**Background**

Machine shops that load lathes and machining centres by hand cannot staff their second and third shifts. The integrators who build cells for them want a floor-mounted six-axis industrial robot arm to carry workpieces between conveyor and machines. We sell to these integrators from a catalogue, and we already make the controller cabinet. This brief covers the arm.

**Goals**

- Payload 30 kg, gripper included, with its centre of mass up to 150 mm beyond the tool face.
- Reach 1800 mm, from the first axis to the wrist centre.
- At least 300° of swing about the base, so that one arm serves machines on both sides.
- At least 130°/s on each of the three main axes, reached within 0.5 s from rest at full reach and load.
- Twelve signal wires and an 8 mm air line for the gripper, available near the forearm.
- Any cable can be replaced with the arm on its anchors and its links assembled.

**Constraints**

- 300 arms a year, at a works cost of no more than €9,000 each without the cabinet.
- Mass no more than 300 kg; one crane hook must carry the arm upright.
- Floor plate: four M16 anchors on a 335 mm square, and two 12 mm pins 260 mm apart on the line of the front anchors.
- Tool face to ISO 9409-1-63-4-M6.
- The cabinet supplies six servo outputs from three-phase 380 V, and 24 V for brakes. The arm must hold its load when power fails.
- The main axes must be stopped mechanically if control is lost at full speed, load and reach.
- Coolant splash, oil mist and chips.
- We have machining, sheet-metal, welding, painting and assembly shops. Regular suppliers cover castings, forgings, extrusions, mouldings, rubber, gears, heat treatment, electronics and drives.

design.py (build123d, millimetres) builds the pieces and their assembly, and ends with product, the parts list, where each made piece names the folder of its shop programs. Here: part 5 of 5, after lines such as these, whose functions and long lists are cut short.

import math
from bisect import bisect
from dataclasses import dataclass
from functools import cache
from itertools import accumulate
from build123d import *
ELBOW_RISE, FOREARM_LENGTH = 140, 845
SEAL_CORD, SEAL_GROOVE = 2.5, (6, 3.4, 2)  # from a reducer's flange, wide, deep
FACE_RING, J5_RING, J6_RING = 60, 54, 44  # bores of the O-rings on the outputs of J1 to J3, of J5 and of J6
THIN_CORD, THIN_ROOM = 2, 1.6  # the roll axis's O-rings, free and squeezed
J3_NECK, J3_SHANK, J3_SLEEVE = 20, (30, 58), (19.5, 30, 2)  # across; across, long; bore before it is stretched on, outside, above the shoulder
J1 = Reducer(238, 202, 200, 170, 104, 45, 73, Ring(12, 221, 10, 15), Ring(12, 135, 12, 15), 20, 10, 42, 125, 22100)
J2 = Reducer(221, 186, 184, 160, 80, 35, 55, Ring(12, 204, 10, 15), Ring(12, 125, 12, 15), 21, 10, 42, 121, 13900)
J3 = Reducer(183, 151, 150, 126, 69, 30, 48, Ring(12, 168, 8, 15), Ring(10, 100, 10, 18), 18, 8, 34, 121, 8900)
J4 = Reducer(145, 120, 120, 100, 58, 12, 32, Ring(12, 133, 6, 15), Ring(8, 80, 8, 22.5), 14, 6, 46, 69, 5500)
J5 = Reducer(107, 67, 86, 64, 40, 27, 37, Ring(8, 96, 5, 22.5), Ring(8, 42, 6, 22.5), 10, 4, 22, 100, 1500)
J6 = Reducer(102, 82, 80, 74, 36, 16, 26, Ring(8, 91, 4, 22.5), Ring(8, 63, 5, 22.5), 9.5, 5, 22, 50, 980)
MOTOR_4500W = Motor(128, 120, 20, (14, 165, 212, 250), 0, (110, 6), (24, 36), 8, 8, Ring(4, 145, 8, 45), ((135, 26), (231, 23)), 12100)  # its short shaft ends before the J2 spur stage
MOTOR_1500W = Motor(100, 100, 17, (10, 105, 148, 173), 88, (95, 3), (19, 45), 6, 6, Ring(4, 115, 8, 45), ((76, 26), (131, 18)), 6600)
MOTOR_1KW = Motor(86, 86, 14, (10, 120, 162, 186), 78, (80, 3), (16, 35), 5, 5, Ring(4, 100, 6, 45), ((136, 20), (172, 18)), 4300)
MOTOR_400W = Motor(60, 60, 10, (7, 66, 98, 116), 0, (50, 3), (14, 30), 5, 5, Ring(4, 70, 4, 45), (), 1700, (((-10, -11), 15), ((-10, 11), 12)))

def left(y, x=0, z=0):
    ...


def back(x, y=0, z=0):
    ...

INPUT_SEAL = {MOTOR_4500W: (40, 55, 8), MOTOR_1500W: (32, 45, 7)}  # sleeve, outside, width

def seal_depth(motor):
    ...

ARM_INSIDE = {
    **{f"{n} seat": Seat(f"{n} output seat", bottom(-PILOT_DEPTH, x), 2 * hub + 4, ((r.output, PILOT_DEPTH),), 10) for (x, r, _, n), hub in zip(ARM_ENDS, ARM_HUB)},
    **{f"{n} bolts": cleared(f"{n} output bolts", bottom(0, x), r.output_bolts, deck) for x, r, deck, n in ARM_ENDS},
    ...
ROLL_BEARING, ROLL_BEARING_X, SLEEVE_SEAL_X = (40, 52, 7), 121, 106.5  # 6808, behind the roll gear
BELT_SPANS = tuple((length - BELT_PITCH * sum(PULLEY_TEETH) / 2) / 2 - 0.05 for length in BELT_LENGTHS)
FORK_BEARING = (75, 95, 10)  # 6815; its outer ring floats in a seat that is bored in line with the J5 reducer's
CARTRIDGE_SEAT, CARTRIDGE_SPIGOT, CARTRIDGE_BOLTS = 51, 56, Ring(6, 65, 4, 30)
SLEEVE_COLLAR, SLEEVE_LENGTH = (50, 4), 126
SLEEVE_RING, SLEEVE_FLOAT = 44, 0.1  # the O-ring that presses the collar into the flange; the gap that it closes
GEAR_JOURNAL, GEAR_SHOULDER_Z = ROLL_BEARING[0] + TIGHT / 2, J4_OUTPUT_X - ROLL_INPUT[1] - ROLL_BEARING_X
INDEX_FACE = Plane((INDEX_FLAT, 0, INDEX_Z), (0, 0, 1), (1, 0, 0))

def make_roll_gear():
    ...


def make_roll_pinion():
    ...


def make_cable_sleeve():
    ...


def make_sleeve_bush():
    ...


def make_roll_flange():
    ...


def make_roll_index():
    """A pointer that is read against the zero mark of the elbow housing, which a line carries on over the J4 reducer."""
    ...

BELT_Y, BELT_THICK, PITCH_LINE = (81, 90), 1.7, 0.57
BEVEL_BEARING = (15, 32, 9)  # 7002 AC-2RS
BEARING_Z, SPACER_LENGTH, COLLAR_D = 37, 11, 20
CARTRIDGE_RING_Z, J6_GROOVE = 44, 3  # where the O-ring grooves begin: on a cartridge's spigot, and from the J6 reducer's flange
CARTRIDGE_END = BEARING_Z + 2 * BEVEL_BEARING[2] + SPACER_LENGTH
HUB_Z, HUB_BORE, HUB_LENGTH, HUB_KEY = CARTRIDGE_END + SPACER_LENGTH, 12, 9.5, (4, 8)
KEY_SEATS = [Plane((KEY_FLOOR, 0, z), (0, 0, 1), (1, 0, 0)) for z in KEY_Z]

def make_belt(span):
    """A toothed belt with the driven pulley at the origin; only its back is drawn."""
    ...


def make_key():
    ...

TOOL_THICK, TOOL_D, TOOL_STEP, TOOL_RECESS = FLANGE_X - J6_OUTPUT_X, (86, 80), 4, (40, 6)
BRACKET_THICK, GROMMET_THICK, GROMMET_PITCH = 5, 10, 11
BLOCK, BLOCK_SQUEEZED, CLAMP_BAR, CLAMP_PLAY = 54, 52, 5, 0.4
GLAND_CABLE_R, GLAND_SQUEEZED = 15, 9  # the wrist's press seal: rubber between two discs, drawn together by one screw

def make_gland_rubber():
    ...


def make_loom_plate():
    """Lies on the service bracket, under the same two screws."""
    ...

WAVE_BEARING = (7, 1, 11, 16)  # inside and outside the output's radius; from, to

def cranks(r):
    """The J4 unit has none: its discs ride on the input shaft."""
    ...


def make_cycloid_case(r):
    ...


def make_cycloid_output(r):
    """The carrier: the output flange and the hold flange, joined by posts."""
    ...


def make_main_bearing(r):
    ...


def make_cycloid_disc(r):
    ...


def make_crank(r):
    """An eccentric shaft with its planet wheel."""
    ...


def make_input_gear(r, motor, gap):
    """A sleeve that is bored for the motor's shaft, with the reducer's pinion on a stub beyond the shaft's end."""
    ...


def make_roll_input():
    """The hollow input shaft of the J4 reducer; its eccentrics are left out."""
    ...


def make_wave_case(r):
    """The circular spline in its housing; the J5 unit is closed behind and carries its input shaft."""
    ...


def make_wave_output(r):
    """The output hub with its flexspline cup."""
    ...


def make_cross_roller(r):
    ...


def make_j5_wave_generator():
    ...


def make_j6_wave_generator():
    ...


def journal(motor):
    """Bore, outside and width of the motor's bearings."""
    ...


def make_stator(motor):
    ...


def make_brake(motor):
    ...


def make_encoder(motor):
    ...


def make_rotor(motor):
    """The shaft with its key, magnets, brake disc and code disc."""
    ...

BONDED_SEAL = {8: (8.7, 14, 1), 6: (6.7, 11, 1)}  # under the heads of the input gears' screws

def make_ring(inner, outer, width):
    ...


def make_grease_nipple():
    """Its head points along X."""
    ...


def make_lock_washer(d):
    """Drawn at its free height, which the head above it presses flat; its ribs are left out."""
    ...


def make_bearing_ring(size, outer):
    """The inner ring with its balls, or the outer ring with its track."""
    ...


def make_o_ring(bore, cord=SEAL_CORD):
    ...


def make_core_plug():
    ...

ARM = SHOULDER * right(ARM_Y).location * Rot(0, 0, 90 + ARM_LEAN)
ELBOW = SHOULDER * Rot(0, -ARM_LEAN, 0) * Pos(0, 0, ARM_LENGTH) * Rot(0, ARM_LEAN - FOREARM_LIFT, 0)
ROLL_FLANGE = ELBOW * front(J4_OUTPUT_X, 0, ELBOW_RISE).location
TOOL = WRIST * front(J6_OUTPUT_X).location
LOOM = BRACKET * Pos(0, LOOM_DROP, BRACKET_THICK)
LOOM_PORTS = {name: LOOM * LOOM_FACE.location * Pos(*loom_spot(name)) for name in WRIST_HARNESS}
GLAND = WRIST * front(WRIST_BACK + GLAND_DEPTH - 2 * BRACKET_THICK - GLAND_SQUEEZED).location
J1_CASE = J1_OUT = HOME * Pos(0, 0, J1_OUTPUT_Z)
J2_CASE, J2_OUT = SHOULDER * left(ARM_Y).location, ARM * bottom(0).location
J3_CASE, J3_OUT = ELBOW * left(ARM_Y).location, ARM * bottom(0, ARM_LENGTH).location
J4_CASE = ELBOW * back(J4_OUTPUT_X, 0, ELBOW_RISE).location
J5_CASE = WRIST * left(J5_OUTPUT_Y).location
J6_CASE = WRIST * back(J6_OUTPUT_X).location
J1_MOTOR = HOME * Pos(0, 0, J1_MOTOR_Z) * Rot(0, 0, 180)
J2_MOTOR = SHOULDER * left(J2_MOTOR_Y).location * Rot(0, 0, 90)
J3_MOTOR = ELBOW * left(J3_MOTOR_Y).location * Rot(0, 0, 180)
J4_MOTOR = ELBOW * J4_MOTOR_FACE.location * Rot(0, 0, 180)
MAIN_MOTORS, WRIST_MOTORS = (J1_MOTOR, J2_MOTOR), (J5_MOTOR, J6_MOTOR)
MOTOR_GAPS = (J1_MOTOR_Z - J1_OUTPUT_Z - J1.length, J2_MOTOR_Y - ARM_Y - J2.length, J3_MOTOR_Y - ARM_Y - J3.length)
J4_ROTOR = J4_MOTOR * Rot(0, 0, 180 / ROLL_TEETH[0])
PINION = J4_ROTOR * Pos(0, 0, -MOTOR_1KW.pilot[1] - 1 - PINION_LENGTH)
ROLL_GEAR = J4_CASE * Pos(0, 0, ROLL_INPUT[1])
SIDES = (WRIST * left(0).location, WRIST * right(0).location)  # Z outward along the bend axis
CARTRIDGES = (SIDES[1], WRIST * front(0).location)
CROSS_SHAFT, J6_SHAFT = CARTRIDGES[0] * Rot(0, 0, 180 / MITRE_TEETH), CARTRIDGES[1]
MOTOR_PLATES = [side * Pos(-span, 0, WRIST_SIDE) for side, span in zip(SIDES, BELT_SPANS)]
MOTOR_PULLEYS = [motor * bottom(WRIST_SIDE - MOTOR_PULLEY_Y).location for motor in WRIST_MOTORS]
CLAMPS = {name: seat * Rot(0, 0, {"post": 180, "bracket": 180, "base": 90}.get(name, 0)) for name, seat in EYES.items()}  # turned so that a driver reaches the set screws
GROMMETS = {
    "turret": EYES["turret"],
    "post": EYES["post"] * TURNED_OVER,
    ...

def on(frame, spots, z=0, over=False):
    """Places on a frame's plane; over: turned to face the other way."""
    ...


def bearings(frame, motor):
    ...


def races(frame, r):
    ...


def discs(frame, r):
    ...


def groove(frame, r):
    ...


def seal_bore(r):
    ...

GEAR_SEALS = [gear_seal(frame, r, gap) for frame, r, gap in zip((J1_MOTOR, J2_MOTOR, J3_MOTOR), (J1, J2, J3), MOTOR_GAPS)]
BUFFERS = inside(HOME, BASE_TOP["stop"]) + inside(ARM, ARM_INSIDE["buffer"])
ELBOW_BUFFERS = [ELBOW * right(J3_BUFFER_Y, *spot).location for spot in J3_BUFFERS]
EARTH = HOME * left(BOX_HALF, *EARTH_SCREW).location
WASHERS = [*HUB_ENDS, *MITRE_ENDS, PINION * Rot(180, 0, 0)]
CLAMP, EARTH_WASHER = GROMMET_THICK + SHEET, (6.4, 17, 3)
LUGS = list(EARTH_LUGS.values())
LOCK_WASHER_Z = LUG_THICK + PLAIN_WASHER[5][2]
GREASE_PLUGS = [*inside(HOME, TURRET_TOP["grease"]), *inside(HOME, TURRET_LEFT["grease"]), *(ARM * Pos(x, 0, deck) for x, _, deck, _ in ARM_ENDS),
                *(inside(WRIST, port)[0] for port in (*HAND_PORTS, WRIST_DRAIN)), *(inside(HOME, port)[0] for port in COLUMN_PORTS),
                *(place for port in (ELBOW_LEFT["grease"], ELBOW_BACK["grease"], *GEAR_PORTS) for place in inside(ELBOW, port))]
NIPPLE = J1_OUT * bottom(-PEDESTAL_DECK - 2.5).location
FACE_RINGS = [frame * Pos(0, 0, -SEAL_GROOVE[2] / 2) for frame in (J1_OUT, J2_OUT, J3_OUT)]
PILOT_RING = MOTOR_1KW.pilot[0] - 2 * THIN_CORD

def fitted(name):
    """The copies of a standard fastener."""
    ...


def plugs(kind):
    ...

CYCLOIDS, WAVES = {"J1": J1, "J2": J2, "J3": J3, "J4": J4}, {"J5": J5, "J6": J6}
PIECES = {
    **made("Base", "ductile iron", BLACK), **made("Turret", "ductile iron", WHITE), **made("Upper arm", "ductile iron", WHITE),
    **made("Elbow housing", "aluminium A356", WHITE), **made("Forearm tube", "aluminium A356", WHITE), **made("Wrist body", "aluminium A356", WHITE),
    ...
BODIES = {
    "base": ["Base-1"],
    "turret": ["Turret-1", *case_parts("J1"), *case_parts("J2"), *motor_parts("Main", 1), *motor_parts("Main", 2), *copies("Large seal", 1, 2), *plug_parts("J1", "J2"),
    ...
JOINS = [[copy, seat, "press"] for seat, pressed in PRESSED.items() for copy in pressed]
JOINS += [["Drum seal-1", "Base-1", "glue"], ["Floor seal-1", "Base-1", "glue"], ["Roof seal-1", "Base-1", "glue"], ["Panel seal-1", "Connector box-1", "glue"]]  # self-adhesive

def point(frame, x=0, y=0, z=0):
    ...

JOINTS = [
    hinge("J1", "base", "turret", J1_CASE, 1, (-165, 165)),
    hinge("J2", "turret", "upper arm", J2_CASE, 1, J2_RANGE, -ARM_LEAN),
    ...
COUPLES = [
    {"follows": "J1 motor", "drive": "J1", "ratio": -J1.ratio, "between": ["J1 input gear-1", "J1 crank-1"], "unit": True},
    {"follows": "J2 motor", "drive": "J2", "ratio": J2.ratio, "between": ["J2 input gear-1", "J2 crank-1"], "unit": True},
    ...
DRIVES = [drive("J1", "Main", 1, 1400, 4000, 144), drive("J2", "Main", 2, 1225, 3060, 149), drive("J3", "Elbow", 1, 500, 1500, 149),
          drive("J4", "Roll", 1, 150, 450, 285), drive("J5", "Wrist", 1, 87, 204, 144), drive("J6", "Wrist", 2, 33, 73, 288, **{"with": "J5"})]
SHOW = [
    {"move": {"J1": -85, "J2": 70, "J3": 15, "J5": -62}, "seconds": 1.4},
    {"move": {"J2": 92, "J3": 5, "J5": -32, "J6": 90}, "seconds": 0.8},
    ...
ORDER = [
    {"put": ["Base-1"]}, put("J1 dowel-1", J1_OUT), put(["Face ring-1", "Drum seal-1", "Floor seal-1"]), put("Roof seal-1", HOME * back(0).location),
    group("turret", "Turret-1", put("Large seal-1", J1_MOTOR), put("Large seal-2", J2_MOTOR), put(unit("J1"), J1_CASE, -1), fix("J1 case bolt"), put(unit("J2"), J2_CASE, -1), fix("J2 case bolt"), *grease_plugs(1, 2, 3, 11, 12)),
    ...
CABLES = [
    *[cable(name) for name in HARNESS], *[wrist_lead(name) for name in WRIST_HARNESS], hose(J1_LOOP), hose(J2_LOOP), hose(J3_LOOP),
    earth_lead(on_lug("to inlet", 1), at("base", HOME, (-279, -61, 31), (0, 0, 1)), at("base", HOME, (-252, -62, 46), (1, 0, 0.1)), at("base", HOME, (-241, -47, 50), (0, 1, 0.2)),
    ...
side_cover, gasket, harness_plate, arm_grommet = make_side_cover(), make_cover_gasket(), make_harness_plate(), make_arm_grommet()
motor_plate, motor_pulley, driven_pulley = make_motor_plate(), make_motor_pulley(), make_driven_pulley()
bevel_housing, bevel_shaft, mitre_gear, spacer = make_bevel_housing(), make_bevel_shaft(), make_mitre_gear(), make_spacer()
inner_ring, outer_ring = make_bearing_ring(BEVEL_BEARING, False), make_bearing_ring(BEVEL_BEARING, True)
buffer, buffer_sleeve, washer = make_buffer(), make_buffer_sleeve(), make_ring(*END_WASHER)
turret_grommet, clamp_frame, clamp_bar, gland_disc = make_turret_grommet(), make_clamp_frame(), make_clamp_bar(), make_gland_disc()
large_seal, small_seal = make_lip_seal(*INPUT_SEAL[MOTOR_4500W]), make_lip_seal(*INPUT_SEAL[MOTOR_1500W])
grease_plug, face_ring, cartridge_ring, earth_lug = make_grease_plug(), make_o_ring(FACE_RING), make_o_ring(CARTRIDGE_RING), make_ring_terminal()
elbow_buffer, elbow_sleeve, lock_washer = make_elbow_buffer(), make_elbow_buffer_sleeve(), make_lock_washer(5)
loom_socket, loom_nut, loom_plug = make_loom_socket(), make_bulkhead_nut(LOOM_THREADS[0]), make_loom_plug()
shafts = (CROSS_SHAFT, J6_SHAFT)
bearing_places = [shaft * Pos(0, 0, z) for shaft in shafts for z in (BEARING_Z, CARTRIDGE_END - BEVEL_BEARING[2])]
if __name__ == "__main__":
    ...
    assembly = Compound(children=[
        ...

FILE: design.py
        LOOM * make_loom_plate(),  # Loom plate-1
        *[LOOM_PORTS[f"{joint} power"] * loom_socket for joint in WAVES],  # Loom power socket
        *[LOOM_PORTS[f"{joint} encoder"] * loom_socket for joint in WAVES],  # Loom encoder socket
        *[place * loom_nut for place in LOOM_PORTS.values()],  # Loom socket nut
        *[LOOM_PORTS[f"{joint} power"] * loom_plug for joint in WAVES],  # Loom power plug
        *[LOOM_PORTS[f"{joint} encoder"] * loom_plug for joint in WAVES],  # Loom encoder plug
        *[GROMMETS[name] * turret_grommet for name in ("turret", "base")],  # Turret grommet
        *[GROMMETS[name] * arm_grommet for name in ("post", "lower arm", "upper arm", "bracket")],  # Arm grommet
        *[place * clamp_frame for place in CLAMPS.values()],  # Clamp frame
        *[place * left(BLOCK_SQUEEZED / 2, 0, GROMMET_THICK / 2).location * clamp_bar for place in CLAMPS.values()],  # Clamp bar
        *[place * Pos(0, 0, GROMMET_THICK) * harness_plate for place in CLAMPS.values()],  # Harness plate
        *[GLAND * Pos(0, 0, z) * gland_disc for z in (0, BRACKET_THICK + GLAND_SQUEEZED)],  # Gland disc
        GLAND * Pos(0, 0, BRACKET_THICK + (GLAND_SQUEEZED - GROMMET_THICK) / 2) * make_gland_rubber(),  # Gland rubber-1
        J4_CASE * Pos(0, 0, SLEEVE_LENGTH - SLEEVE_COLLAR[1] - SLEEVE_FLOAT) * make_sleeve_bush(),  # Sleeve bush-1
        *[place * earth_lug for place in LUGS],  # Earth lug
        *[place * Pos(0, 0, LOCK_WASHER_Z) * lock_washer for place in LUGS],  # Lug lock washer
        EARTH * Pos(0, 0, EARTH_WASHER[2]) * make_lock_washer(6),  # Earth lock washer-1
        *plugs("Large plug"),  # Large plug
        *plugs("Encoder plug"),  # Encoder plug
        *plugs("Roll power plug"),  # Roll power plug
        *plugs("Small plug"),  # Small plug
        *plugs("Wrist power plug"),  # Wrist power plug
        *plugs("Wrist encoder plug"),  # Wrist encoder plug
        *[place * buffer for place in BUFFERS],  # Buffer
        *[place * buffer_sleeve for place in BUFFERS],  # Buffer sleeve
        *[place * elbow_buffer for place in ELBOW_BUFFERS],  # Elbow buffer
        *[place * Pos(0, 0, J3_SLEEVE[2]) * elbow_sleeve for place in ELBOW_BUFFERS],  # Elbow buffer sleeve
        ARM * ARM_INSIDE["core hole"].plane.location * make_core_plug(),  # Core plug-1

        J1_CASE * make_cycloid_case(J1),  # J1 reducer case-1
        J1_OUT * make_cycloid_output(J1),  # J1 reducer output-1
        *[place * make_main_bearing(J1) for place in races(J1_CASE, J1)],  # J1 main bearing
        *[place * make_cycloid_disc(J1) for place in discs(J1_OUT, J1)],  # J1 cycloid disc
        *[place * make_crank(J1) for place in on(J1_OUT, cranks(J1))],  # J1 crank
        groove(J1_CASE, J1) * make_o_ring(seal_bore(J1)),  # J1 O-ring-1
        J2_CASE * make_cycloid_case(J2),  # J2 reducer case-1
        J2_OUT * make_cycloid_output(J2),  # J2 reducer output-1
        *[place * make_main_bearing(J2) for place in races(J2_CASE, J2)],  # J2 main bearing
        *[place * make_cycloid_disc(J2) for place in discs(J2_OUT, J2)],  # J2 cycloid disc
        *[place * make_crank(J2) for place in on(J2_OUT, cranks(J2))],  # J2 crank
        groove(J2_CASE, J2) * make_o_ring(seal_bore(J2)),  # J2 O-ring-1
        J3_CASE * make_cycloid_case(J3),  # J3 reducer case-1
        J3_OUT * make_cycloid_output(J3),  # J3 reducer output-1
        *[place * make_main_bearing(J3) for place in races(J3_CASE, J3)],  # J3 main bearing
        *[place * make_cycloid_disc(J3) for place in discs(J3_OUT, J3)],  # J3 cycloid disc
        *[place * make_crank(J3) for place in on(J3_OUT, cranks(J3))],  # J3 crank
        groove(J3_CASE, J3) * make_o_ring(seal_bore(J3)),  # J3 O-ring-1
        J4_CASE * make_cycloid_case(J4),  # J4 reducer case-1
        J4_CASE * make_cycloid_output(J4),  # J4 reducer output-1
        *[place * make_main_bearing(J4) for place in races(J4_CASE, J4)],  # J4 main bearing
        *[place * make_cycloid_disc(J4) for place in discs(J4_CASE, J4)],  # J4 cycloid disc
        groove(J4_CASE, J4) * make_o_ring(seal_bore(J4)),  # J4 O-ring-1
        J5_CASE * make_wave_case(J5),  # J5 reducer case-1
        J5_CASE * make_wave_output(J5),  # J5 reducer output-1
        J5_CASE * Pos(0, 0, WAVE_BEARING[2]) * make_cross_roller(J5),  # J5 main bearing-1
        J6_CASE * make_wave_case(J6),  # J6 reducer case-1
        J6_CASE * make_wave_output(J6),  # J6 reducer output-1
        J6_CASE * Pos(0, 0, WAVE_BEARING[2]) * make_cross_roller(J6),  # J6 main bearing-1
        groove(J6_CASE, J6) * make_o_ring(seal_bore(J6)),  # J6 O-ring-1

        J1_MOTOR * make_input_gear(J1, MOTOR_4500W, MOTOR_GAPS[0]),  # J1 input gear-1
        J2_MOTOR * make_input_gear(J2, MOTOR_4500W, MOTOR_GAPS[1]),  # J2 input gear-1
        J3_MOTOR * make_input_gear(J3, MOTOR_1500W, MOTOR_GAPS[2]),  # J3 input gear-1
        J4_CASE * make_roll_input(),  # J4 input shaft-1
        J5_CASE * make_j5_wave_generator(),  # J5 wave generator-1
        J6_SHAFT * Pos(0, 0, HUB_Z) * make_j6_wave_generator(),  # J6 wave generator-1
        *[motor * Pos(0, 0, -seal_depth(MOTOR_4500W)) * large_seal for motor in MAIN_MOTORS],  # Large seal
        *[place * small_seal for place in (J3_MOTOR * Pos(0, 0, -seal_depth(MOTOR_1500W)), ELBOW * back(SLEEVE_SEAL_X + INPUT_SEAL[MOTOR_1500W][2], 0, ELBOW_RISE).location)],  # Small seal
        *[place * make_ring(*BONDED_SEAL[8]) for place in GEAR_SEALS[:2]],  # Large gear seal
        GEAR_SEALS[2] * make_ring(*BONDED_SEAL[6]),  # Small gear seal-1
        *[place * face_ring for place in FACE_RINGS],  # Face ring
        J5_CASE * Pos(0, 0, -SEAL_GROOVE[2] / 2) * make_o_ring(J5_RING),  # J5 face ring-1
        J6_CASE * Pos(0, 0, -SEAL_GROOVE[2] / 2) * make_o_ring(J6_RING),  # J6 face ring-1
        *[place * Pos(0, 0, CARTRIDGE_RING_Z + SEAL_GROOVE[1] / 2) * cartridge_ring for place in CARTRIDGES],  # Cartridge ring
        J4_CASE * Pos(0, 0, -THIN_ROOM / 2) * make_o_ring(SLEEVE_RING, THIN_CORD),  # Sleeve ring-1
        J4_MOTOR * Pos(0, 0, -MOTOR_1KW.pilot[1] - THIN_ROOM / 2) * make_o_ring(PILOT_RING, THIN_CORD),  # Pilot ring-1
        *[place * grease_plug for place in GREASE_PLUGS],  # Grease plug
        NIPPLE * make_grease_nipple(),  # Grease nipple-1

        *[place * make_stator(MOTOR_4500W) for place in MAIN_MOTORS],  # Main motor stator
        *[place * make_brake(MOTOR_4500W) for place in MAIN_MOTORS],  # Main motor brake
        *[place * make_encoder(MOTOR_4500W) for place in MAIN_MOTORS],  # Main motor encoder
        *[place * make_rotor(MOTOR_4500W) for place in MAIN_MOTORS],  # Main motor rotor
        *[place * make_ring(*journal(MOTOR_4500W)) for motor in MAIN_MOTORS for place in bearings(motor, MOTOR_4500W)],  # Main motor bearing
        J3_MOTOR * make_stator(MOTOR_1500W),  # Elbow motor stator-1
        J3_MOTOR * make_brake(MOTOR_1500W),  # Elbow motor brake-1
        J3_MOTOR * make_encoder(MOTOR_1500W),  # Elbow motor encoder-1
        J3_MOTOR * make_rotor(MOTOR_1500W),  # Elbow motor rotor-1
        *[place * make_ring(*journal(MOTOR_1500W)) for place in bearings(J3_MOTOR, MOTOR_1500W)],  # Elbow motor bearing
        J4_MOTOR * make_stator(MOTOR_1KW),  # Roll motor stator-1
        J4_MOTOR * make_brake(MOTOR_1KW),  # Roll motor brake-1
        J4_MOTOR * make_encoder(MOTOR_1KW),  # Roll motor encoder-1
        J4_ROTOR * make_rotor(MOTOR_1KW),  # Roll motor rotor-1
        *[place * make_ring(*journal(MOTOR_1KW)) for place in bearings(J4_MOTOR, MOTOR_1KW)],  # Roll motor bearing
        *[place * make_stator(MOTOR_400W) for place in WRIST_MOTORS],  # Wrist motor stator
        *[place * make_brake(MOTOR_400W) for place in WRIST_MOTORS],  # Wrist motor brake
        *[place * make_encoder(MOTOR_400W) for place in WRIST_MOTORS],  # Wrist motor encoder
        *[place * make_rotor(MOTOR_400W) for place in WRIST_MOTORS],  # Wrist motor rotor
        *[place * make_ring(*journal(MOTOR_400W)) for motor in WRIST_MOTORS for place in bearings(motor, MOTOR_400W)],  # Wrist motor bearing

        PINION * make_roll_pinion(),  # Roll pinion-1
        ROLL_GEAR * make_roll_gear(),  # Roll gear-1
        ROLL_GEAR * Pos(0, 0, GEAR_SHOULDER_Z) * make_bearing_ring(ROLL_BEARING, False),  # Roll bearing inner ring-1
        ROLL_GEAR * Pos(0, 0, GEAR_SHOULDER_Z) * make_bearing_ring(ROLL_BEARING, True),  # Roll bearing outer ring-1
        J4_CASE * Pos(0, 0, -SLEEVE_COLLAR[1] - SLEEVE_FLOAT) * make_cable_sleeve(),  # Cable sleeve-1
        ROLL_FLANGE * make_roll_flange(),  # Roll flange-1
        ROLL_FLANGE * INDEX_FACE.location * make_roll_index(),  # Roll index-1
        *[place * motor_plate for place in MOTOR_PLATES],  # Motor plate
        *[place * motor_pulley for place in MOTOR_PULLEYS],  # Motor pulley
        *[place * Pos(0, 0, HUB_Z) * driven_pulley for place in (SIDES[0], CROSS_SHAFT)],  # Driven pulley
        SIDES[0] * Pos(0, 0, BELT_Y[0]) * make_belt(BELT_SPANS[0]),  # J5 belt-1
        SIDES[1] * Pos(0, 0, BELT_Y[0]) * make_belt(BELT_SPANS[1]),  # J6 belt-1
        *[place * bevel_housing for place in CARTRIDGES],  # Bevel housing
        *[place * bevel_shaft for place in shafts],  # Bevel shaft
        *[place * mitre_gear for place in shafts],  # Mitre gear
        *[shaft * seat.location * make_key() for shaft in shafts for seat in KEY_SEATS],  # Key
        *[shaft * Pos(0, 0, z) * spacer for shaft in shafts for z in (BEARING_Z + BEVEL_BEARING[2], CARTRIDGE_END)],  # Spacer
        *[place * inner_ring for place in bearing_places],  # Bearing inner ring
        *[place * outer_ring for place in bearing_places],  # Bearing outer ring
        SIDES[1] * Pos(0, 0, CARTRIDGE_SEAT) * make_bearing_ring(FORK_BEARING, False),  # Fork bearing inner ring-1
        SIDES[1] * Pos(0, 0, CARTRIDGE_SEAT) * make_bearing_ring(FORK_BEARING, True),  # Fork bearing outer ring-1
        *[place * washer for place in WASHERS],  # End washer

        *fitted("J1 case bolt"),  # J1 case bolt
        *fitted("J2 case bolt"),  # J2 case bolt
        *fitted("J3 case bolt"),  # J3 case bolt
        *fitted("J4 case screw"),  # J4 case screw
        *fitted("J5 case screw"),  # J5 case screw
        *fitted("J6 case screw"),  # J6 case screw
        *fitted("J1 output bolt"),  # J1 output bolt
        *fitted("J2 output bolt"),  # J2 output bolt
        *fitted("J3 output bolt"),  # J3 output bolt
        *fitted("J4 output screw"),  # J4 output screw
        *fitted("J5 output screw"),  # J5 output screw
        *fitted("J6 output screw"),  # J6 output screw
        *fitted("J1 dowel"),  # J1 dowel
        *fitted("J2 dowel"),  # J2 dowel
        *fitted("J3 dowel"),  # J3 dowel
        *fitted("J4 dowel"),  # J4 dowel
        *fitted("J5 dowel"),  # J5 dowel
        *fitted("J6 dowel"),  # J6 dowel
        *fitted("Tube dowel"),  # Tube dowel
        *fitted("Neck dowel"),  # Neck dowel
        *fitted("J1 motor screw"),  # J1 motor screw
        *fitted("J2 motor screw"),  # J2 motor screw
        *fitted("J3 motor screw"),  # J3 motor screw
        *fitted("J4 motor screw"),  # J4 motor screw
        *fitted("J5 motor screw"),  # J5 motor screw
        *fitted("J6 motor screw"),  # J6 motor screw
        *fitted("J1 gear screw"),  # J1 gear screw
        *fitted("J2 gear screw"),  # J2 gear screw
        *fitted("J3 gear screw"),  # J3 gear screw
        *fitted("Roll gear screw"),  # Roll gear screw
        *fitted("End screw"),  # End screw
        *fitted("Pulley screw"),  # Pulley screw
        *fitted("Tube bolt"),  # Tube bolt
        *fitted("Neck screw"),  # Neck screw
        *fitted("Index screw"),  # Index screw
        *fitted("J5 plate screw"),  # J5 plate screw
        *fitted("J6 plate screw"),  # J6 plate screw
        *fitted("Cross housing screw"),  # Cross housing screw
        *fitted("J6 housing screw"),  # J6 housing screw
        *fitted("Left cover screw"),  # Left cover screw
        *fitted("Right cover screw"),  # Right cover screw
        *fitted("Post screw"),  # Post screw
        *fitted("Bracket screw"),  # Bracket screw
        *fitted("Outlet screw"),  # Outlet screw
        *fitted("Post eye screw"),  # Post eye screw
        *fitted("Arm eye screw"),  # Arm eye screw
        *fitted("Bracket eye screw"),  # Bracket eye screw
        *fitted("Base eye screw"),  # Base eye screw
        *fitted("Clamp screw"),  # Clamp screw
        *fitted("Gland screw"),  # Gland screw
        *fitted("Gland nut"),  # Gland nut
        *fitted("Hatch screw"),  # Hatch screw
        *fitted("Access screw"),  # Access screw
        *fitted("Left box screw"),  # Left box screw
        *fitted("Right box screw"),  # Right box screw
        *fitted("Left panel screw"),  # Left panel screw
        *fitted("Right panel screw"),  # Right panel screw
        *fitted("Left panel nut"),  # Left panel nut
        *fitted("Right panel nut"),  # Right panel nut
        *fitted("Socket nut"),  # Socket nut
        *fitted("Socket screw"),  # Socket screw
        *fitted("Lid screw"),  # Lid screw
        *fitted("Standoff"),  # Standoff
        *fitted("Board screw"),  # Board screw
        *fitted("Earth nut"),  # Earth nut
        *fitted("Earth bolt"),  # Earth bolt
        *fitted("Earth stud"),  # Earth stud
        *fitted("Lug washer"),  # Lug washer
        *fitted("Lug nut"),  # Lug nut
        *fitted("Lug screw"),  # Lug screw
    ])

    product = {
        "name": "Six-axis industrial robot arm, 30 kg, 1800 mm",
        "yearly": 300,
        "pieces": PIECES,
        "bodies": BODIES,
        "joins": JOINS,
        "joints": JOINTS,
        "couples": COUPLES,
        "drives": DRIVES,
        "tools": [{"on": "Tool flange-1", "at": point(TOOL, 0, 0, TOOL_THICK), "payload_kg": 30}],
        # The controller's cabinet is left out; all rails enter at the two main sockets.
        # Motors: six three-phase servo outputs, 380 V, by the cables "J1 power" to "J6 power" from the power socket (16 A a contact).
        #   Each phase of J1 and J2 takes two contacts, 14 A each at the peak; with 12 for J3 to J6 and 12 for the brakes, 36 of the 40 are used.
        #   The power socket has pins and the signal socket has sockets of another pattern, so that neither hood fits the other.
        #   J1, J2: 10 A, 28 A for seconds, 1.5 mm2; J3: 4 A, 12 A, 0.75 mm2; J4: 3 A, 9 A, 0.75 mm2; J5, J6: 1.4 A, 4.2 A, 0.5 mm2.
        #   J1 and J2 give 1.43 Nm an ampere, so 260 V of back-EMF at 3000 rpm; the end of J2's ramp with the full load takes 20 A.
        #   The four cables of J5 and J6 end in the sockets of the elbow's loom plate (power 630 V, 8 A), and the wrist's own loom runs on from there.
        #   Fuses, and the drives' guard of each motor and cable against overload, are in the cabinet.
        # Brakes: 24 V, 4 A in all, one output of the cabinet for each; a pair in each power cable. They close without current.
        # Encoders: 5 V, 0.15 A each, with their serial pair, from each drive by "J1 encoder" to "J6 encoder" and the signal socket.
        # Encoder backup: 3.6 V, 0.3 mA, from the battery board by the red and black leads to the signal socket, and on in each encoder cable.
        # Earth: a green lead of 2.5 mm2 from the power socket to the star point on the base, and one each from there to the panel, the box and, by "earth", the upper arm;
        #   a core in each power cable earths its motor and the link that carries it, and the bolt on the box takes the cell's own earth strap.
        # User: 12 cores of 24 V, 3 A, and one 8 mm air line, from the panel to the elbow's bracket.
        # The stop buttons on cabinet and pendant take the torque off all six drives and cut the brakes' 24 V.
        "cables": CABLES,
        "order": ORDER,
        "show": SHOW,
        "stands": False,
        "mounted": ["Base-1"],
        "spec": {"grams": 260000, "volts": 380, "mates": [["Tool flange-1", "PCD 63"], ["Base-1", "holes 335"]]},
    }
